Subject: Voltage regulator with brush holder, 12 V alternator

Hello,

We sell spare parts to garages and need a replacement for the voltage regulator with built-in brush holder on a common 12 V car alternator. Worn brushes end the charging, so garages change the whole unit. We expect to sell 100,000 a year and can pay €4.00 each.

It must fit the alternator as it stands. Zero is the first fixing hole, at its seat on the cast aluminium bracket; height runs parallel to the rotor axis. Positions are x / y / height in mm.

- Second fixing hole: -32.0 / -55.3 / -6.0. Both take M5 screws, tightened to 4 N m, which must stay tight in the heat.
- M5 supply stud, fed by the auxiliary diodes and the charge lamp: -3.6 / -51.2 / +7.0 at its seat.
- Rotor axis: 9.8 / -41.2. The slip rings are 15 mm across, with track centres at heights +5.3 and -4.7.
- The shroud round the rings opens towards +y. Its edges are 1 mm thick and 13 mm apart, and lie 8.4 to 9.4 mm from the rotor axis. The unit must locate on them.

The rotor takes up to 5.5 A continuously. Charging voltage should be 13.8 to 14.8 V at room temperature. With a 2 W charge lamp, charging must begin by 3,000 rpm at the alternator, or it may not start with the engine.

The surrounding air runs from -40 to +100 °C, with splash water, road salt and carbon dust. We want at least 9 mm of usable brush wear. The end cover leaves 65 mm in x, 80 mm in y and 25 mm in height. Keep the mass under 45 g, because the alternator shakes.

Fitters work half blind. The brushes must not catch on the rings during fitting, must survive a careless 50 N push or pull beforehand, and nothing should need adjusting.

Regards,
Purchasing, spare parts

# The design

**What the alternator fixes**

The holes are √(32.0² + 55.3²) = 63.9 mm apart, and their seats differ by 6 mm in height. At 4 N m an M5 screw pulls with about 4 / (0.2 × 0.005) = 4,000 N. Plastic would creep under that at 100 °C, so each screw needs a metal path to the bracket. The other loads are 5.5 A through everything in the rotor circuit and 50 N on a brush, either way.

**Where the circuit goes, and what switches the rotor**

| Choice | Option | Result |
|---|---|---|
| Circuit's place | Between the screws, beside the brushes | Chosen: a plate has to span the screws anyway |
| | Outboard of the brushes | 82 mm in x; 65 allowed |
| | Behind the brushes | 85 mm in y; 80 allowed |
| Switch | MOSFET | Chosen: about 1.1 W in the whole circuit (estimate) |
| | Darlington | Starts charging earlier, but 5.5 A × 1 V = 5.5 W |
| Board | FR4 laminate | Chosen for the €4 price |
| | Thick film on ceramic | Conducts heat better, costs more |
| Heat sink | 2 mm aluminium | Chosen: 4.2 g |
| | 2 mm copper | 13.9 g, taking the unit to about 50 g; 45 allowed |

The heat sink is 24 × 32.5 mm. If the cooling air takes 50 W/m²K, 1.1 W warms it by 1.1 / (50 × 0.00078) = 28 K. A Darlington's 5.5 W would warm it by 141 K, which rules it out in air of 100 °C.

An upright power transistor 15 mm tall would bring the unit to about 31 mm high, so all parts are flat packages of at most 1.4 mm. The resin covers them by at least 1.15 mm, even at the hollow of its surface.

**Wear, spring force and a lead that is also a stop**

The brushes are 6.5 × 4.5 × 17.5 mm, one above the other at the rings' 10 mm pitch. Free, they stand 12.5 mm out of the channel's mouth. The ring lies 9.3 - 7.5 = 1.8 mm from the mouth, which leaves 10.7 mm for wear.

A coil spring sits behind each brush, with the copper lead inside it. The lead needs no slot of its own, and when taut it is the brush's outer stop. Pushed right in, the slack lead fills about a fifth of the room inside the spring.

The spring is 0.35 mm wire, 4.3 mm outside, with 15 working coils and 28 mm free length. Its rate is 70,000 × 0.35⁴ / (8 × 3.95³ × 15) = 0.14 N/mm.

| Brush position | Spring length | Force |
|---|---|---|
| Free, or worn out | 20.2 mm | 1.1 N |
| New, on the ring | 9.5 mm | 2.6 N |
| Pushed to the stop | 6.7 mm | 3.0 N |

The spring is solid at about 18 × 0.35 = 6.3 mm. With 0.4 mm wire and the same coils it would be solid at 7.2 mm, before the brush reaches its stop.

The channel's guiding faces have only 0.1° of draft, so play stays at 0.07 to 0.10 mm a side. Grooves in the corners let carbon dust out.

**Fitting half blind**

Two eyes at the mouth take a 1 mm wire pin that holds both brushes back until the unit is in place. Without it they would stand 12.5 mm out, with the rings only 1.8 mm from the mouth, and catch. So each unit is delivered with its pin in the eyes, which keeps the brushes over 2 mm clear of the rings, and the fitter pulls it up and out once the screws are tight. The pin's 10 mm loop reaches about 29 mm high, against 25 mm under the end cover, so the cover won't close over a forgotten pin. The lower eye is 2.1 mm against 1.6 mm above, so the pin finds it while the upper brush presses on it. The eyes clear the rings by 0.75 mm. Grooves between the horns and the rib at the mouth slide onto the shroud's edges.

**Three conductors and two screws**

Three brass tracks, 0.6 mm thick, are moulded into the housing:
- supply: from the stud to the board and the lower brush
- field: from the upper brush to the board
- earth: from the board to the first screw

Earth goes to the first screw because its seat is only 7 mm below the tracks; the second is 13 mm below. A brass bush carries current and clamp load there. The second screw carries no current, so it gets a cheaper steel sleeve.

The narrowest strap is 2.5 × 0.6 = 1.5 mm². Across the solder-filled holes in the field and earth tongues, (3.6 - 1.4) × 0.6 = 1.3 mm² of brass remains, or 4.2 A/mm² at 5.5 A.

**Pieces and how they are made**

At 100,000 a year, moulds and press tools pay for themselves.

| Piece | Material | Process and what it asks |
|---|---|---|
| Housing | PPS-GF40 | Moulded round five inserts; draft, ears cored from below, a side core at each end of the brush box |
| Supply and field tracks | Brass C260, tinned | Progressive die; bend radius of one thickness, holes for mould pins |
| Earth track | Brass C260, tinned | Compound die; flat |
| Bush | Brass C360 | Turned; both ends faced, so two set-ups |
| Sleeve | Steel C10C, black zinc flake | Cold headed; no undercut along its axis |
| Board | FR4 | Etched, placed and reflowed in panels; parts on one side |
| Heat sink | Aluminium 5052-H32 | Blanked and tumbled; round corners |
| Rear cap | PPS-GF40 | Moulded; draft |
| Springs, 2 | Stainless 304 | Coiled; closed ends |
| Brushes with leads, 2 | Copper graphite, 0.35 mm² copper braid | Bought; lead tip welded so that it threads |
| Potting | Black epoxy, 150 °C | Bought; poured |
| Pin, pulled out at fitting | Stainless 304 spring wire, 1 mm | Bent to a loop at the top; lower end rounded |

**Order of assembly**

1. Set tracks, bush and sleeve on the mould's pins and mould the housing.
2. Trim the set voltage on the board, then glue it to the heat sink with 0.1 mm of insulating glue.
3. Put both in from below and solder the three tongues from above, through their holes.
4. Pour and cure the resin.
5. Insert springs, then brushes. A countersink in the tabs of the supply and field tracks guides each lead through. Solder and trim the leads.
6. Glue on the rear cap and test.
7. Push both brushes in and slip the pin through the eyes from above.

**Check against the brief**

| Target | Verdict |
|---|---|
| Fit to holes, stud, rings and shroud | Met as drawn: 63.9 mm centres, 6 mm between seats, 5.3 mm bores; lug at -3.6 / -51.2 / +7.0; brushes at heights +5.3 and -4.7; grooves 1.6 mm wide for the 1 mm edges, their floors 11.8 mm apart in the 13 mm gap |
| Screws stay tight | Metal path met: 4,000 / 28.2 mm² = 142 MPa in bush and sleeve, which yield at about 300 MPa (half-hard C360, cold-worked C10C). The sleeve's foot presses on the bracket with about 200 MPa, near the limit of cast aluminium: the buyer must name the alloy, and the foot be widened if it's too soft; then to be tested hot |
| 13.8 to 14.8 V | Set to 14.3 V; to be tested over the load range |
| 5.5 A, -40 to +100 °C | To be tested. The hottest diode should reach about 135 °C under resin good for 150 °C |
| Charging by 3,000 rpm | Missed at worst: estimated 2,700 rpm typical, 3,800 rpm worst, the price of the cool switch. Before release, the board needs a small Darlington beside the MOSFET to carry the rotor's first current until the gate has enough voltage; the new starting speed has to be worked out, then checked on first samples |
| 9 mm of wear | Met: 10.7 mm |
| 50 N push | Met: about 4 MPa on the 12 mm² stop; PPS-GF40 bears over 100 MPa, the brush several tens |
| 50 N pull | To be tested; the field track's tab should yield from about 65 N, but the brush maker must first state what the lead's tamped joint holds |
| 65 × 80 × 25 mm | Met: 57.7 × 71.1 × 22.5 mm |
| Under 45 g | Met: 40 g; endurance under vibration to be tested |
| Water, salt, dust | To be tested; the mould's pins leave small holes where tinned brass shows, which must be sealed with resin; the model doesn't have this yet |
| Brushes clear while fitting, no adjustment | Met: the pin delivered in the eyes holds the brushes over 2 mm clear of the rings, and nothing needs adjusting |
| €4.00 | Not costed; pieces, tools and assembly have to be priced before release. Served by the laminate board, the headed steel sleeve and the stamped tracks |

The model doesn't yet include the small Darlington on the board, nor the pin itself. It shows the unit with the pin pulled out.

**Trade-offs I accept, and one point still open**

- Air much above 115 °C would take the diode past the resin's limit.
- Only 5 mm of a free or worn-out brush is guided, so it can tilt by about 2°.
- The spring has just 0.4 mm left before solid at the stop, a position reached only in handling and fitting; in storage the pin holds the brushes just short of it.
- Sensing at the supply stud may let the battery voltage swing by 0.2 to 0.4 V at part load. This stays open: it may leave only 0.1 V of the 0.5 V allowed either side of 14.3 V, so all the voltage errors have to be added up before release.
- Three separate tracks mean more loading at the mould than one frame, but no ties to cut afterwards.

design.py (build123d, millimetres) builds the pieces and their assembly, and ends with product, the parts list, where each made piece names the folder of its shop programs. Its other words: bodies: what moves as one, the first standing still; joins: how the copies of a body hold; joints: a tree, each at 0 in the pose drawn; stops: copies that meet at the end of a range; springs: their two ends; order: each copy with the way it comes from, and how far; show: about six seconds of the product at work; stands: false if it is held, hung or bolted down; mounted: what a wall, door or bench holds; slings: cloth or cord fast to two bodies; part_of: the larger machine; in_place: wound, tied or threaded where it sits; yearly: how many are made in a year; spec: the ratings, loads, sizes and flows of such a product.

FILE: design.py
import math
from functools import cache

from build123d import *


# Plate; the origin is the pocket's front left corner, on the plate's face, and outlines are corners (x, y, radius)
PLATE_T = 4.3
PARTING, SEAM = -2.4, 0.08  # the mould parts on top of the tracks, with a small step
DRAFT, PLATE_DRAFT = 0.5, 1.5
EDGE_R = 0.3
BORE = 5.3  # ISO 273 fine clearance for the M5 fixing screws and the rectifier's M5 stud
LEFT_EAR, LEFT_R = (-5.2, -15.4), 7.7
RIGHT_EAR, RIGHT_R, RIGHT_FLAT, EAR_BLEND = (26.8, 39.9), 8.1, 34.7, 4
LUG, LUG_R, LUG_W, LUG_BLEND, LUG_CLEAR_R = (23.2, -11.3), 4, 6.4, 1, 7
SIDE_X, FRONT_Y = 26.8, -6
NECK_R, KNEE_R, NOTCH_R = 2, 1, 1.5
NECK, KNEE = (-4.5, 4), (15.3, FRONT_Y)  # the left arm's edges run from here, tangent to its ear
LOBE_X, LOBE_STEP = -6.9, 0.15
LOBE = [(LOBE_X, 24.4, 0), (-12.6, 12.4, 0.8)]
SHOULDER = [(LOBE_X, 27, 1), (-5.5, 30.4, 0)]
BACK_ARC = [(5.5, 39), (24.5, 47.4)]
RECESS_DEPTH, RECESS_R, RECESS_DRAFT, RECESS_EDGE = 1.2, 1.7, 10, 0.35
LEFT_RECESS, LEFT_RECESS_R = [(-9.8, -10, 0), (-4.1, 1.4, 0), (8.1, -11.2, 0), (1.5, -17.7, 0)], 7.3
BACK_RECESS = [(5.9, 36.8, 0), (17.2, 43.3, 0), (19.6, 33, 0), (8, 33, 0)]
SIDE_RECESS = [(24.4, 11.3, 0), (33, 11.3, 0), (33, 30, 0), (24.4, 30, 0)]
UNDER_RECESSES = [  # core the plate from below
    [(-5, 7.5, 1), (-10, 12.7, 1), (-5, 23, 0.5)], [(0.5, -3.6, 1), (4.5, -14, 1), (15, -3.6, 1)], [(0.8, 33.8, 0.5), (8, 33.8, 0.8), (6, 37.5, 0.8)]]
PIN_D, PIN_CIRCLE_R, PINS = 1.6, 6, [(13.4, 35.1), (26.4, 17)]  # left by the pins that hold the tracks and the sleeve's collar
UNDER_PINS = [PINS[0], (28.8, 16), (29.2, 29.2)]  # left by the pins that each track lies on
LOCATOR, LOCATOR_D, LOCATOR_HOLE, LOCATOR_BACK_D = (27.7, 23), 2.8, 2.2, 3.6  # its pin passes through the field track alone
COUNTERBORE_D, COUNTERBORE_DRAFT = 13, 10
CUP_BOTTOM = -8.7
CUP_WALL, CUP_FLOOR = 1.3, -5.3  # the ears are hollow below
GUSSET_L, GUSSET_DEPTH = 14, 2.4

# Pocket, board and heat sink
POCKET_W, POCKET_L, POCKET_R = 22, 30.5, 0.8
BOARD_T, BOARD_PLAY = 0.8, 0.2
SOLDER_T, GLUE_T = 0.15, 0.1  # solder over the board takes up its tolerance; spacer beads set the insulating thermal glue under it
SINK_T, SINK_LAP, SINK_R, SINK_PLAY, FRAME_WALL = 2, 1, 1.5, 0.2, 1.4
PART_H = 1.4  # flat packages only, so that the resin covers them
PACKAGES = {"0805": (3, 1.5), "1206": (4.1, 1.8), "SOD-323": (2.8, 1.5), "PowerDI-5": (7.2, 4.2), "SOT-23": (3.4, 3), "TDSON-8": (6.8, 5.3)}  # over the solder
PARTS = {  # package, place on the board and turn
    "R1": ("1206", (10.2, 4), 180), "R2": ("0805", (6.5, 5), 90), "R3": ("0805", (3.5, 19), 90), "R4": ("1206", (10.2, 9.5), 180),
    "R5": ("0805", (9.2, 14.4), 180), "C1": ("1206", (3.5, 5), 90), "C2": ("0805", (10.6, 6.7), 180), "D1": ("SOD-323", (3.5, 10), 90),
    "D2": ("SOD-323", (3.5, 14), -90), "D3": ("PowerDI-5", (17.3, 12.5), 90), "D4": ("SOD-323", (6.6, 10.5), 90),
    "Q1": ("SOT-23", (7, 17.1), 0), "Q2": ("TDSON-8", (13.3, 21.5), 0)}
MENISCUS_W, MENISCUS_DEPTH, RESIN_TOP = 1.5, 0.5, -0.1

# Brush box; its parting line steps down to the middle between the brushes
BOX_X, BOX_W, BOX_REAR, BOX_TOP, BOX_BOTTOM, BOX_BEVEL = 36.6, 11.6, 34.9, 3, -18.8, 0.7
BOX_PARTING, HEAD_BOTTOM = -9.7, -19.5
FLANGE_W, FLANGE_Y, FLANGE_T = 16.4, 11, 1.3
RIB_W, RIB_Y, RIB_T, RIB_TOP, RIB_LEDGE = 15.4, 8.4, 1.4, 1.2, 0.3
THROAT_W = 11  # between rib and flange
HORN_Y, HORN_BACK, GROOVE_DEPTH, GROOVE_R = 4.8, 6.8, 1.8, 1  # the slip-ring shroud slides into the grooves
ROTOR_Y, SADDLE_R, SLIP_RING_R = -1.3, 9.3, 7.5  # for slip rings of 15 mm at most
MOUTH_Y = ROTOR_Y + SADDLE_R
KEEPER_Y, KEEPER_D, KEEPER_BOSS_D, KEEPER_BOSS_H, KEEPER_BLEND = 8.6, 1.6, 3.3, 1.5, 1  # a 1 mm pin through two eyes holds the brushes back for fitting
LOWER_KEEPER_D = 2.1  # wider, so that the pin finds it while the upper brush presses on it
HAUNCH_X, HAUNCH_Y = (27.9, 30.4, 32.6), (8.9, 13, 35.7)  # ties the box to the plate's underside
BRUSH_W, BRUSH_H, BRUSH_BEVEL, BRUSH_PITCH, BRUSH_OUT, TIP_R = 6.5, 4.5, 0.5, 10, 12.5, 12
BRUSH_L, SPIGOT_D, SPIGOT_L, TRAVEL = 17.5, 3.3, 1, 13.5
BRUSH_PLAY, GUIDE_DRAFT = 0.07, 0.1  # a side at the stop, 0.1 at the mouth: the guiding faces are all but parallel
BRUSH_Z = (BOX_PARTING + BRUSH_PITCH / 2, BOX_PARTING - BRUSH_PITCH / 2)
BRUSH_REAR = MOUTH_Y - BRUSH_OUT + BRUSH_L
STOP_Y = BRUSH_REAR + TRAVEL
DUST_W, DUST_H = 1, 0.6  # grooves in the channels' corners let carbon dust out
SLOT_H, SLOT_END = 2, 23  # cores the wall between the channels
SEAT_Y, SPRING_BORE = 33.2, 4.6
SPRING_D, SPRING_WIRE, SPRING_COILS, SPRING_FREE = 4.3, 0.35, 15, 28  # 1.1 N right out, 2.6 N on the slip ring, 3 N right in
SPRING_L = SEAT_Y - BRUSH_REAR
LEAD_D = 0.9
LEAD_HOLE, FUNNEL_D, FUNNEL_ANGLE = 1.3, 2.7, 120  # a countersink in the tab leads the tip in
FUNNEL_DEPTH = (FUNNEL_D - LEAD_HOLE) / 2 / math.tan(math.radians(FUNNEL_ANGLE / 2))
WELL_X, WELL_D = 37.2, 3.4  # room to solder the lead
LEAD_DEPTH = 3  # copper powder is tamped round the lead in this hole
CAP, CAP_W, CAP_H, CAP_T, CAP_R, CAP_BEVEL = (38.1, -7.9), 6.2, 19.8, 1.3, 0.8, 0.6
CAP_SEAT, DIMPLE_D, DIMPLE_DEPTH = 0.3, 2, 0.5  # the leads are cut level with the box's rear face, and dimples in the cap clear their ends
CAP_Y = BOX_REAR - CAP_SEAT
CORE_W, CORE_H, CORES = 5.2, 2.2, [(0.5, 13.6), (BOX_PARTING, 24.5)]  # height and inner end of the rear cores
CORE_R, CAP_PLAY = 0.4, 0.15  # the play is the cap's glue line
PEG_L, PEG_PLAY, PEG_W = 1.5, 0.05, 1.1  # two pegs in each core locate the cap and take the glue in shear

# Tracks, bush and sleeve: D+ runs from the lug to the lower brush, DF from the upper brush to the board, earth from the board to the eye
TRACK_T, BEND_R = 0.6, 0.6
TRACK_Z = PARTING - TRACK_T
BEND = BEND_R + TRACK_T
TONGUE_L = 3.6
TONGUE_X, TONGUE_Y = POCKET_W - TONGUE_L, POCKET_L - TONGUE_L
SUPPLY_Y, FIELD_Y, EARTH_X = (1.8, 6.2), (23.9, 27.5), (9.8, 13.4)  # edges of the tongues
TONGUE_HOLE, PILOT_AT = 1.4, 1.7  # a hole in each tongue sits on a pin of the mould, and later takes the solder
SUPPLY_PILOT, FIELD_PILOT, EARTH_PILOT = (TONGUE_X + PILOT_AT, sum(SUPPLY_Y) / 2), (TONGUE_X + PILOT_AT, sum(FIELD_Y) / 2), (sum(EARTH_X) / 2, TONGUE_Y + PILOT_AT)
LEG_X, LEG_Y = 31.7, (15.2, 19.2)  # the supply track's leg lies in the box's wall
TAB_H = 5.8  # plastic backs each tab all round its spring bore
FIELD_X, RELIEF_W, RELIEF_DEPTH = (31.3, 33.8), 0.7, 0.6  # the field track's strap, and the notch beside its bend
TAB_END, RELIEF_X = BOX_X + TAB_H / 2, FIELD_X[1] + RELIEF_W
LEG_TOP, TAB_START = TRACK_Z - BEND_R, SEAT_Y - BEND_R
STEM = (LUG[0] - LUG_W / 2, LUG[0] + LUG_W / 2)
SUPPLY_RUN = [  # beyond the lug
    (STEM[0], LUG[1], 0), (STEM[1], LUG[1], 0), (STEM[1], -4.9, 1), (25.8, -3.5, 1), (25.8, 8.5, 1), (29.8, 13, 1), (29.8, LEG_Y[0], 0.5),
    (LEG_X - BEND_R, LEG_Y[0], 0), (LEG_X - BEND_R, LEG_Y[1], 0), (23, LEG_Y[1], 1), (23, SUPPLY_Y[1], 0.4), (TONGUE_X, SUPPLY_Y[1], 0.5),
    (TONGUE_X, SUPPLY_Y[0], 0.5), (23, SUPPLY_Y[0], 0.4), (23, -1.2, 0.5), (STEM[0], -2.5, 1)]
FIELD_Z, TAB_Z = [(z - TAB_H / 2, z + TAB_H / 2) for z in BRUSH_Z]
SUPPLY_LEG = [  # in y and z
    (LEG_Y[0], LEG_TOP, 0), (LEG_Y[0], -8.5, 2), (23.2, TAB_Z[0], 2), (TAB_START, TAB_Z[0], 0), (TAB_START, TAB_Z[1], 0), (24.7, TAB_Z[1], 1),
    (LEG_Y[1], -7, 1), (LEG_Y[1], LEG_TOP, 0)]
SUPPLY_TAB = [(LEG_X + BEND, TAB_Z[0], 0), (TAB_END, TAB_Z[0], 0.8), (TAB_END, TAB_Z[1], 0.8), (LEG_X + BEND, TAB_Z[1], 0)]  # in x and z
FIELD_RUN = [
    (TONGUE_X, FIELD_Y[0], 0.5), (23, FIELD_Y[0], 0.4), (25, 20.6, 1), (30.2, 20.6, 1.5), (30.2, 24.7, 1), (FIELD_X[1], 29, 1), (FIELD_X[1], TAB_START, 0),
    (FIELD_X[0], TAB_START, 0), (FIELD_X[0], 30.8, 0.8), (23, 30.8, 1), (23, FIELD_Y[1], 0.4), (TONGUE_X, FIELD_Y[1], 0.5)]
FIELD_TAB = [  # in x and z
    (FIELD_X[0], LEG_TOP, 0), (FIELD_X[0], FIELD_Z[0], 2), (TAB_END, FIELD_Z[0], 0.8), (TAB_END, FIELD_Z[1], 0.8), (RELIEF_X, FIELD_Z[1], 0.8),
    (RELIEF_X, LEG_TOP - RELIEF_DEPTH, 0.3), (FIELD_X[1], LEG_TOP - RELIEF_DEPTH, 0.3), (FIELD_X[1], LEG_TOP, 0)]
EARTH_RUN = [
    (25, 36.3, 0), (EARTH_X[0], 36.3, 2), (EARTH_X[0], TONGUE_Y, 0.5), (EARTH_X[1], TONGUE_Y, 0.5), (EARTH_X[1], 31.5, 0.4), (20, 31.5, 1), (25, 34.5, 0)]
SLEEVE_D, SLEEVE_HEAD_D, SLEEVE_TOP, SLEEVE_BOTTOM, SLEEVE_R = 8, 9, 0.2, -16, 0.2  # stands proud, so the screw clamps steel and no plastic
COLLAR_D, COLLAR_T = 13, 1.6  # keys the sleeve in the plastic; the mould's three pins bear on it
BUSH_D, BUSH_L, BUSH_CHAMFER = 9, 7, 0.2
BUSH_GROOVE_D, BUSH_GROOVE_W, BUSH_GROOVE_AT = 8, 2, 2  # keys it in the plastic
BUSH_BOSS_D = 11.2
EYE_R, EYE_HOLE = 6.8, BORE + 2 * BUSH_CHAMFER
BOARD_Z = TRACK_Z - SOLDER_T - BOARD_T
SINK_Z = BOARD_Z - GLUE_T - SINK_T


def outline(corners):
    """A flat shape from its corners and their radii."""
    with BuildSketch() as shape:
        Polygon(*[c[:2] for c in corners], align=None)
        for x, y, radius in corners:
            if radius:
                fillet(shape.vertices().sort_by_distance((x, y, 0))[0], radius)
    return shape.sketch


def panel(x0, x1, y0, y1, radius=0):
    return outline([(x0, y0, radius), (x1, y0, radius), (x1, y1, radius), (x0, y1, radius)])


def disc(centre, d):
    with BuildSketch() as shape:
        with Locations(centre):
            Circle(d / 2)
    return shape.sketch


def pocket(grow, radius):
    return panel(-grow, POCKET_W + grow, -grow, POCKET_L + grow, radius)


def across(width, y0, y1):
    """A rectangle centred on the brush box."""
    return panel(BOX_X - width / 2, BOX_X + width / 2, y0, y1)


def drafted(shape, start, end, angle=DRAFT, plane=Plane.XY):
    """The shape extruded from one level to another; it narrows by the angle on the way."""
    base, way = plane.offset(start), plane.z_dir * math.copysign(1, end - start)
    with BuildPart() as body:
        with BuildSketch(base):
            add(shape)
        extrude(amount=abs(end - start), dir=way)
        if angle:
            draft(body.faces().sort_by(Axis(base.origin, way))[1:-1], Plane(base.origin, z_dir=way), angle)
    return body.part


def along_box(shape, y0, y1, angle=DRAFT):
    """The same along the brushes, for a shape drawn in x and z."""
    return drafted(shape, -y0, -y1, angle, Plane.XZ)


def inset(shape, by):
    with BuildSketch() as smaller:
        add(shape)
        offset(amount=-by, kind=Kind.INTERSECTION)
    return smaller.sketch


def parted(shape, top, bottom=HEAD_BOTTOM):
    """A part of the brush box, drafted both ways from its parting line."""
    return drafted(inset(shape, SEAM), BOX_PARTING, top) + drafted(shape, BOX_PARTING, bottom)


def touch(point, side):
    """Where a line from the point is tangent to the left ear."""
    way = Vector(point) - Vector(LEFT_EAR)
    spot = Vector(LEFT_EAR) + way.normalized().rotate(Axis.Z, side * math.degrees(math.acos(LEFT_R / way.length))) * LEFT_R
    return spot.X, spot.Y


def plate_outline():
    with BuildSketch() as shape:
        add(outline([(*touch(NECK, 1), 0), (*LEFT_EAR, 0), (*touch(KNEE, -1), 0), (*KNEE, KNEE_R), (SIDE_X, FRONT_Y, 0), (SIDE_X, RIB_Y + RIB_LEDGE, NOTCH_R),
                     (RIGHT_FLAT, RIB_Y + RIB_LEDGE, 0), (RIGHT_FLAT, RIGHT_EAR[1], 0), (*BACK_ARC[1], 0), *SHOULDER[::-1], *LOBE, (*NECK, NECK_R)]))
        with BuildLine():
            ThreePointArc(SHOULDER[1][:2], *BACK_ARC)
            Line(BACK_ARC[1], SHOULDER[1][:2])
        make_face()
        add(disc(LEFT_EAR, 2 * LEFT_R))
        add(disc(RIGHT_EAR, 2 * RIGHT_R))
        add(disc(LUG, 2 * LUG_CLEAR_R), mode=Mode.SUBTRACT)
        add(panel(RIGHT_FLAT, 2 * RIGHT_FLAT, 0, 2 * RIGHT_FLAT), mode=Mode.SUBTRACT)
        fillet(shape.vertices().sort_by(Axis.Y)[-2:], EAR_BLEND)
    return shape.sketch


def recess(corners, clear_of=None):
    """A shallow recess of the plate's face, with round corners and a round foot."""
    with BuildSketch() as shape:
        add(outline(corners))
        if clear_of:
            add(clear_of, mode=Mode.SUBTRACT)
        fillet(shape.vertices(), RECESS_R)
    with BuildPart() as room:
        add(drafted(shape.sketch, 0, -RECESS_DEPTH, RECESS_DRAFT))
        fillet(room.edges().group_by(Axis.Z)[0], RECESS_EDGE)
    return room.part


def make_plate():
    rim = plate_outline()
    face = inset(rim, SEAM)
    with BuildPart() as plate:
        add(drafted(face, PARTING, 0, PLATE_DRAFT))
        add([recess(LEFT_RECESS, disc(LEFT_EAR, 2 * LEFT_RECESS_R)), recess(BACK_RECESS), recess(SIDE_RECESS)], mode=Mode.SUBTRACT)
        fillet(plate.edges().group_by(Axis.Z)[-1], EDGE_R)
        with BuildPart() as lobe:
            add(drafted(face & panel(2 * LOBE_X, LOBE_X, 0, POCKET_L), PARTING, LOBE_STEP, PLATE_DRAFT))
            fillet(lobe.edges().group_by(Axis.Z)[-1].sort_by(Axis.X)[:-1], EDGE_R)
        add(drafted(rim, PARTING, -PLATE_T, PLATE_DRAFT))
        add([drafted(outline(corners), -PLATE_T, TRACK_Z, PLATE_DRAFT) for corners in UNDER_RECESSES], mode=Mode.SUBTRACT)
        # left ear: gusset and cup
        start = Vector(*touch(KNEE, -1), -PLATE_T)
        run = Vector(*KNEE, -PLATE_T) - start
        with BuildPart():
            with BuildSketch(Plane(start, x_dir=run, z_dir=run.cross(Axis.Z.direction))):
                Polygon((0, 0), (0, -GUSSET_DEPTH), (GUSSET_L, 0), align=None)
            extrude(amount=CUP_WALL, both=True)
            add(drafted(rim, PARTING, CUP_BOTTOM, PLATE_DRAFT), mode=Mode.INTERSECT)
        add(drafted(disc(LEFT_EAR, 2 * LEFT_R), PARTING, CUP_BOTTOM, PLATE_DRAFT))
        add(drafted(disc(LEFT_EAR, 2 * (LEFT_R - CUP_WALL)), CUP_BOTTOM, CUP_FLOOR), mode=Mode.SUBTRACT)
        # right ear: cup and the bush's boss
        add(drafted(rim & disc(RIGHT_EAR, 2 * RIGHT_R), PARTING, BOX_PARTING, PLATE_DRAFT))
        add(drafted(panel(*HAUNCH_X[::2], *HAUNCH_Y[:2]) + panel(*HAUNCH_X[1:], *HAUNCH_Y[1:]), TRACK_Z, BOX_PARTING))
        add(drafted(disc(RIGHT_EAR, 2 * (RIGHT_R - CUP_WALL)), BOX_PARTING, -PLATE_T), mode=Mode.SUBTRACT)
        add(drafted(disc(RIGHT_EAR, BUSH_BOSS_D), -PLATE_T, BOX_PARTING))
        # frame round the heat sink
        add(drafted(pocket(SINK_LAP + FRAME_WALL, SINK_R + FRAME_WALL), -PLATE_T, SINK_Z))
    return plate.part


def make_box():
    with BuildPart() as box:
        add(parted(across(BOX_W, FLANGE_Y + FLANGE_T / 4, BOX_REAR), BOX_TOP, BOX_BOTTOM))
        long_edges = box.edges().filter_by(Axis.Y).group_by(Axis.Z)
        chamfer(long_edges[0] + long_edges[-1], BOX_BEVEL)
        add(parted(across(FLANGE_W, FLANGE_Y, FLANGE_Y + FLANGE_T), BOX_TOP))
        add(parted(across(THROAT_W, RIB_Y + RIB_T / 2, FLANGE_Y + FLANGE_T / 2), RIB_TOP))
        add(parted(across(RIB_W, RIB_Y, RIB_Y + RIB_T), RIB_TOP))
        add(drafted(across(2 * RIB_W, 0, RIB_Y + RIB_LEDGE), 0, BOX_TOP, 0), mode=Mode.SUBTRACT)
        horn, groove = RIB_W / 2, RIB_W / 2 - GROOVE_DEPTH
        half = [(horn, HORN_Y, 0), (horn, HORN_BACK, 0), (groove, HORN_BACK, GROOVE_R), (groove, RIB_Y + RIB_LEDGE, 0)]
        add(parted(outline([(BOX_X + x, y, r) for x, y, r in half] + [(BOX_X - x, y, r) for x, y, r in half[::-1]]), 0))
    return box.part


def funnel(z):
    with BuildPart() as cone:
        with Locations(Plane((BOX_X, SEAT_Y, z), z_dir=(0, 1, 0))):
            Cone(FUNNEL_D / 2, LEAD_HOLE / 2, FUNNEL_DEPTH, align=(Align.CENTER, Align.CENTER, Align.MIN))
    return cone.part


def lead_hole(z):
    """In a tab; no pin passes through it, as the side cores shut on the tab's two faces."""
    return funnel(z) + along_box(disc((BOX_X, z), LEAD_HOLE), SEAT_Y, SEAT_Y + TRACK_T, 0)

def front_core():
    """What the front side core forms: saddle, brush channels, spring bores and the slot between them."""
    w, h = BRUSH_W / 2 + BRUSH_PLAY, BRUSH_H / 2 + BRUSH_PLAY
    saddle = disc((BOX_X, ROTOR_Y), 2 * SADDLE_R)
    with BuildSketch() as lip:
        add(disc((BOX_X, ROTOR_Y), 2 * SADDLE_R + SEAM) - disc((BOX_X, KEEPER_Y), KEEPER_BOSS_D))
        fillet(lip.vertices().filter_by_position(Axis.Y, HORN_BACK, MOUTH_Y), KEEPER_BLEND)
        add(saddle, mode=Mode.INTERSECT)
    with BuildPart() as room:
        add(drafted(saddle + disc((BOX_X, KEEPER_Y), KEEPER_D) + across(KEEPER_D, HORN_Y, KEEPER_Y), HEAD_BOTTOM + KEEPER_BOSS_H, -KEEPER_BOSS_H, 0))
        add([drafted(lip.sketch, z, z + KEEPER_BOSS_H, 0) for z in (-KEEPER_BOSS_H, HEAD_BOTTOM)])
        for z in BRUSH_Z:
            add(along_box(panel(BOX_X - w, BOX_X + w, z - h, z + h), STOP_Y, HORN_Y, -GUIDE_DRAFT))
            with BuildSketch() as grooves:
                with Locations((BOX_X, z)), GridLocations(2 * w - DUST_W, 2 * h, 2, 2):
                    Rectangle(DUST_W, 2 * DUST_H)
            add([along_box(groove, STOP_Y, HORN_Y, -DRAFT) for groove in grooves.faces()])
            add([along_box(disc((BOX_X, z), SPRING_BORE), STOP_Y, SEAT_Y), funnel(z)])  # its cone centres the tab
        add(along_box(panel(BOX_X - w, BOX_X + w, BOX_PARTING - SLOT_H / 2, BOX_PARTING + SLOT_H / 2), HORN_Y, SLOT_END))
    return room.part


def cap_outline(play=0):
    w, h = CAP_W / 2 - play, CAP_H / 2 - play
    return panel(CAP[0] - w, CAP[0] + w, CAP[1] - h, CAP[1] + h, CAP_R)

def rear_core():
    """What the rear side core forms: the cap's seat, two solder wells and two cores."""
    with BuildPart() as room:
        add(along_box(cap_outline(), CAP_Y, BOX_REAR + 1, 0))
        for z in BRUSH_Z:
            add(along_box(disc((WELL_X, z), WELL_D), CAP_Y, SEAT_Y + TRACK_T))
        for z, end in CORES:
            add(along_box(panel(CAP[0] - CORE_W / 2, CAP[0] + CORE_W / 2, z - CORE_H / 2, z + CORE_H / 2, CORE_R), CAP_Y, end))
    return room.part


def make_housing():
    with BuildPart() as housing:
        add(make_plate())
        add(make_box())
        with BuildPart(mode=Mode.SUBTRACT):
            add(drafted(pocket(0, POCKET_R), PARTING, 0, -PLATE_DRAFT))
            add(drafted(pocket(0, POCKET_R), PARTING, SINK_Z, 0))
            add(drafted(pocket(SINK_LAP + SINK_PLAY, SINK_R), SINK_Z + SINK_T, SINK_Z, -PLATE_DRAFT))
            add(drafted(disc(LEFT_EAR, EYE_HOLE), 0, CUP_BOTTOM, 0))
            add(drafted(disc(RIGHT_EAR, COUNTERBORE_D), PARTING, BOX_TOP, -COUNTERBORE_DRAFT))
            add(drafted(disc(RIGHT_EAR, EYE_HOLE), PARTING, BOX_PARTING, 0))
            for d, top, bottom in ((LOCATOR_D, 0, PARTING), (LOCATOR_HOLE, PARTING, TRACK_Z), (LOCATOR_BACK_D, TRACK_Z, -PLATE_T)):
                add(drafted(disc(LOCATOR, d), top, bottom, 0))
            add(drafted(disc((BOX_X, KEEPER_Y), KEEPER_D), RIB_TOP, HEAD_BOTTOM, 0))
            add(drafted(disc((BOX_X, KEEPER_Y), LOWER_KEEPER_D), HEAD_BOTTOM + KEEPER_BOSS_H, HEAD_BOTTOM, 0))
            add([drafted(disc(pin, PIN_D), TRACK_Z, -PLATE_T, 0) for pin in UNDER_PINS])
            for pin in PINS + [(Pos(LEFT_EAR) * place).position for place in PolarLocations(PIN_CIRCLE_R, 3, 60).local_locations]:
                add(drafted(disc(pin, PIN_D), 0, PARTING, 0))
        add([front_core(), rear_core(), *map(lead_hole, BRUSH_Z), *inserts()], mode=Mode.SUBTRACT)
    return housing.part


def supply_run():
    with BuildSketch() as shape:
        add(outline(SUPPLY_RUN))
        add(disc(LUG, 2 * LUG_R))
        fillet([v for v in shape.vertices() if LUG[1] < v.Y < LUG[1] + LUG_R], LUG_BLEND)
        add([disc(LUG, BORE), disc(SUPPLY_PILOT, TONGUE_HOLE)], mode=Mode.SUBTRACT)
    return shape.sketch


def make_supply_track():
    """D+: from the ring lug to the board and the lower brush."""
    with BuildPart() as track:
        add(drafted(supply_run(), TRACK_Z, PARTING, 0))
        revolve(track.faces().sort_by(Axis.X)[-1], Axis((LEG_X - BEND_R, 0, LEG_TOP), (0, 1, 0)), 90)
        add(drafted(outline(SUPPLY_LEG), LEG_X, LEG_X + TRACK_T, 0, Plane.YZ))
        revolve(track.faces().sort_by(Axis.Y)[-1], Axis((LEG_X + BEND, TAB_START, 0), (0, 0, -1)), 90)
        add(along_box(outline(SUPPLY_TAB), SEAT_Y, SEAT_Y + TRACK_T, 0))
        add(lead_hole(BRUSH_Z[1]), mode=Mode.SUBTRACT)
    return track.part


def make_field_track():
    """DF: from the upper brush to the board."""
    with BuildPart() as track:
        add(drafted(outline(FIELD_RUN) - disc(LOCATOR, LOCATOR_HOLE) - disc(FIELD_PILOT, TONGUE_HOLE), TRACK_Z, PARTING, 0))
        revolve(track.faces().sort_by(Axis.Y)[-1], Axis((0, TAB_START, LEG_TOP), (-1, 0, 0)), 90)
        add(along_box(outline(FIELD_TAB), SEAT_Y, SEAT_Y + TRACK_T, 0))
        add(lead_hole(BRUSH_Z[0]), mode=Mode.SUBTRACT)
    return track.part


def make_earth_track():
    """From the board to the contact eye, which the screw clamps on the bush."""
    with BuildPart() as track:
        with BuildSketch(Plane.XY.offset(TRACK_Z)):
            add([outline(EARTH_RUN), disc(RIGHT_EAR, 2 * EYE_R)])
            add([disc(RIGHT_EAR, EYE_HOLE), disc(EARTH_PILOT, TONGUE_HOLE)], mode=Mode.SUBTRACT)
        extrude(amount=TRACK_T)
    return track.part


def make_bush():
    with BuildPart() as bush:
        with BuildSketch(Plane.XZ) as section:
            add(panel(BORE / 2, BUSH_D / 2, -BUSH_L, 0))
            chamfer(section.vertices().sort_by_distance((BUSH_D, 0))[1:], BUSH_CHAMFER)  # square against the eye, so the plastic has no feather edge
            add(panel(BUSH_GROOVE_D / 2, BUSH_D, -BUSH_GROOVE_AT - BUSH_GROOVE_W, -BUSH_GROOVE_AT), mode=Mode.SUBTRACT)
        revolve(axis=Axis.Z)
    return bush.part


def sleeve_section():
    bore, head, collar, shank, under = BORE / 2, SLEEVE_HEAD_D / 2, COLLAR_D / 2, SLEEVE_D / 2, PARTING - COLLAR_T
    corners = [(bore, SLEEVE_TOP), (bore, SLEEVE_BOTTOM), (shank, SLEEVE_BOTTOM), (shank, under), (collar, under), (collar, PARTING), (head, PARTING), (head, SLEEVE_TOP)]
    return outline([(r, z, 0 if (r, z) == (collar, PARTING) else SLEEVE_R) for r, z in corners])  # square under the pins


def make_sleeve():
    with BuildPart() as sleeve:
        with BuildSketch(Plane.XZ):
            add(sleeve_section())
        revolve(axis=Axis.Z)
    return sleeve.part


@cache
def inserts():
    """What stands in the mould."""
    return [make_supply_track(), make_field_track(), make_earth_track(), Pos(*RIGHT_EAR, TRACK_Z) * make_bush(), Pos(LEFT_EAR) * make_sleeve()]


def make_board():
    return drafted(pocket(-BOARD_PLAY, POCKET_R), 0, BOARD_T, 0)


def make_heat_sink():
    return drafted(pocket(SINK_LAP, SINK_R), 0, SINK_T, 0)


def make_potting():
    with BuildPart() as resin:
        add(drafted(pocket(0, POCKET_R), PARTING, RESIN_TOP, -PLATE_DRAFT))
        add(drafted(pocket(0, POCKET_R), PARTING, BOARD_Z, 0))
        with BuildSketch(Plane.XY.offset(RESIN_TOP)):
            add(pocket(-BOARD_PLAY, POCKET_R))
        with BuildSketch(Plane.XY.offset(RESIN_TOP - MENISCUS_DEPTH)):
            add(pocket(-MENISCUS_W, POCKET_R))
        loft(mode=Mode.SUBTRACT)
        with BuildSketch(Plane.XY.offset(BOARD_Z + BOARD_T)):  # it flows round the parts, the tongues and the board
            for package, place, turn in PARTS.values():
                with Locations(place):
                    Rectangle(*PACKAGES[package], rotation=turn)
        extrude(amount=PART_H, mode=Mode.SUBTRACT)
        add([*inserts(), Pos(0, 0, BOARD_Z) * make_board()], mode=Mode.SUBTRACT)
        for track, pilot in zip(inserts(), (SUPPLY_PILOT, FIELD_PILOT, EARTH_PILOT)):  # solder fills the gap under each tongue, and its hole
            add([Pos(0, 0, -SOLDER_T) * track, drafted(disc(pilot, TONGUE_HOLE), BOARD_Z, PARTING, 0)], mode=Mode.SUBTRACT)
    return resin.part


def make_cap():
    with BuildPart() as cap:
        add(along_box(cap_outline(CAP_PLAY), CAP_Y, CAP_Y + CAP_T))
        chamfer(cap.edges().group_by(Axis.Y)[-1], CAP_BEVEL)
        w, h = CORE_W / 2 - PEG_PLAY, CORE_H / 2 - PEG_PLAY
        for z, _ in CORES:
            for x in (CAP[0] - w, CAP[0] + w - PEG_W):
                add(along_box(panel(x, x + PEG_W, z - h, z + h, CORE_R), CAP_Y, CAP_Y - PEG_L))
        add([along_box(disc((BOX_X, z), DIMPLE_D), CAP_Y, CAP_Y + DIMPLE_DEPTH, RECESS_DRAFT) for z in BRUSH_Z], mode=Mode.SUBTRACT)
    return cap.part


def make_brush():
    """Along z, with its rear face at 0; the tip is hollowed so that it beds in on the slip ring."""
    with BuildPart() as brush:
        Box(BRUSH_W, BRUSH_H, BRUSH_L + 1, align=(Align.CENTER, Align.CENTER, Align.MAX))
        chamfer(brush.edges().filter_by(Axis.Z), BRUSH_BEVEL)
        with Locations(Location((0, 0, -BRUSH_L - TIP_R), (90, 0, 0))):
            Cylinder(TIP_R, BRUSH_H, mode=Mode.SUBTRACT)
        Cylinder(SPIGOT_D / 2, SPIGOT_L, align=(Align.CENTER, Align.CENTER, Align.MIN))
        add(make_pigtail(), mode=Mode.SUBTRACT)
    return brush.part


def make_pigtail():
    """Taut and trimmed; it coils up inside the spring as the brush goes in. Its free end is welded solid, so it threads like a wire and draws no solder up the braid."""
    return drafted(disc((0, 0), LEAD_D), -LEAD_DEPTH, BOX_REAR - BRUSH_REAR, 0)


def make_spring():
    return drafted(disc((0, 0), SPRING_D) - disc((0, 0), SPRING_D - 2 * SPRING_WIRE), 0, SPRING_L, 0)


if __name__ == "__main__":
    lift = Pos(0, 0, -HEAD_BOTTOM)
    channels = [lift * Location((BOX_X, BRUSH_REAR, z), (-90, 0, 0)) for z in BRUSH_Z]
    assembly = Compound(children=[
        lift * make_housing(),  # Housing-1
        lift * make_supply_track(),  # Supply track-1
        lift * make_field_track(),  # Field track-1
        lift * make_earth_track(),  # Earth track-1
        lift * Pos(*RIGHT_EAR, TRACK_Z) * make_bush(),  # Bush-1
        lift * Pos(LEFT_EAR) * make_sleeve(),  # Sleeve-1
        lift * Pos(0, 0, BOARD_Z) * make_board(),  # Board-1
        lift * Pos(0, 0, SINK_Z) * make_heat_sink(),  # Heat sink-1
        lift * make_potting(),  # Potting-1
        lift * make_cap(),  # Rear cap-1
        *[place * make_brush() for place in channels],  # Brush
        *[place * make_pigtail() for place in channels],  # Pigtail
        *[place * make_spring() for place in channels],  # Spring
    ])

SIDES = [(1, "upper brush", "Field track-1", BRUSH_Z[0] - HEAD_BOTTOM), (2, "lower brush", "Supply track-1", BRUSH_Z[1] - HEAD_BOTTOM)]
product = {
    "name": "Alternator voltage regulator with brush holder",
    "yearly": 100000,
    "part_of": "car alternator",
    "stands": False,
    "mounted": ["Bush-1", "Sleeve-1"],  # the alternator's two M5 screws clamp these on its bracket
    "pieces": {
        "Housing": {"folder": "housing", "material": "PPS-GF40", "finish": "#26282b plastic"},
        "Supply track": {"folder": "supply_track", "material": "brass C260", "finish": "tin"},
        "Field track": {"folder": "field_track", "material": "brass C260", "finish": "tin"},
        "Earth track": {"folder": "earth_track", "material": "brass C260", "finish": "tin"},
        "Bush": {"folder": "bush", "material": "brass C360", "finish": "brass"},
        "Sleeve": {"folder": "sleeve", "material": "cold-heading steel C10C", "finish": "blackened steel"},  # black zinc flake
        "Board": {"folder": "board", "material": "FR4", "finish": "green plastic"},
        "Heat sink": {"folder": "heat_sink", "material": "aluminium 5052-H32", "finish": "aluminium"},
        "Rear cap": {"folder": "rear_cap", "material": "PPS-GF40", "finish": "#26282b plastic"},
        "Spring": {"folder": "spring", "material": "stainless steel 304", "finish": "stainless steel"},
        "Potting": {"bought": "black epoxy potting resin, 150 C", "material": "resin", "finish": "#0b0b0b paint", "grams": 2.4},
        "Brush": {"bought": "copper-graphite slip-ring brush 6.5 x 4.5 x 17.5, 6 A", "material": "graphite", "finish": "#77706a plastic", "grams": 1.5},
        "Pigtail": {"bought": "braided copper lead 0.35 mm2, 7 A, tip-welded, tamped into the brush by its maker", "material": "copper rope", "finish": "copper", "grams": 0.08},
    },
    "bodies": {"frame": ["Housing-1"], **{body: [f"Brush-{n}"] for n, body, _, _ in SIDES}},
    "joins": [
        *[["Housing-1", insert, "overmould"] for insert in ("Supply track-1", "Field track-1", "Earth track-1", "Bush-1", "Sleeve-1")],
        *[["Board-1", track, "solder"] for track in ("Supply track-1", "Field track-1", "Earth track-1")],
        *[[f"Pigtail-{n}", track, "solder"] for n, _, track, _ in SIDES],
        *[[f"Pigtail-{n}", f"Brush-{n}", "crimp"] for n, *_ in SIDES],  # tamped in with copper powder by the brush maker
        ["Board-1", "Heat sink-1", "glue"], ["Heat sink-1", "Housing-1", "glue"], ["Rear cap-1", "Housing-1", "glue"],
        ["Potting-1", "Housing-1", "glue"], ["Potting-1", "Board-1", "glue"],  # the resin bonds as it cures
    ],
    "joints": [{"name": body, "type": "slide", "on": "frame", "moves": body, "at": [BOX_X, BRUSH_REAR, z], "axis": [0, 1, 0], "range": [0, TRAVEL]} for _, body, _, z in SIDES],
    "stops": [{"joint": body, "at": TRAVEL, "between": [f"Brush-{n}", "Housing-1"]} for n, body, _, _ in SIDES],
    "slings": [[f"Pigtail-{n}", "frame", body] for n, body, _, _ in SIDES],  # the taut lead is the outer stop
    "springs": [{"copy": f"Spring-{n}", "from": ["frame", [BOX_X, SEAT_Y, z]], "to": [body, [BOX_X, BRUSH_REAR, z]]} for n, body, _, z in SIDES],
    "order": [
        {"put": ["Earth track-1"]},
        {"put": ["Bush-1", "Sleeve-1"], "from": [0, 0, -1], "travel": 20},  # each insert sits on pins of the mould
        {"put": ["Supply track-1", "Field track-1"], "from": [0, 0, 1], "travel": 30},
        {"put": ["Housing-1"], "from": [0, 0, 1], "travel": 30},  # moulded round the five inserts, not put on
        {"group": "circuit", "steps": [{"put": ["Heat sink-1"]}, {"put": ["Board-1"], "from": [0, 0, 1], "travel": 10}]},
        {"put": ["@circuit"], "from": [0, 0, -1], "travel": 25},  # the divider has been trimmed to the set voltage
        {"put": ["Potting-1"], "in_place": "poured"},
        {"put": ["Spring-1", "Spring-2"], "from": [0, -1, 0], "travel": 60},
        *[step for n, body, _, _ in SIDES for step in (  # each brush comes with a long lead, which is threaded, soldered and then trimmed
            {"group": body, "steps": [{"put": [f"Brush-{n}"]}, {"put": [f"Pigtail-{n}"], "from": [0, 1, 0], "travel": 10}]},
            {"put": ["@" + body], "from": [0, -1, 0], "travel": 60})],
        {"put": ["Rear cap-1"], "from": [0, 1, 0], "travel": 20},
    ],
    "show": [
        {"move": {"upper brush": TRAVEL, "lower brush": TRAVEL}, "seconds": 1.5},
        {"move": {body: ROTOR_Y + SLIP_RING_R - MOUTH_Y + BRUSH_OUT for _, body, _, _ in SIDES}, "seconds": 1},
        {"move": {"upper brush": 0, "lower brush": 0}, "seconds": 3.5},
    ],
    "spec": {"volts": 14.3, "grams": 40, "loads": [
        *[{"on": copy, "newtons": 4000, "way": [0, 0, -1]} for copy in ("Bush-1", "Sleeve-1")],  # M5 screws at 4 N m; the load runs straight through to the bracket
        *[{"joint": body, "newtons": 50} for _, body, _, _ in SIDES],  # a finger pushes the brush onto its stop, or pulls it against its lead
        {"on": "Housing-1", "newtons": 100, "way": [0, 0, -1], "at": [BOX_X, FLANGE_Y + FLANGE_T, BOX_TOP - HEAD_BOTTOM]}]},  # a thumb pushes the box into its shroud
}
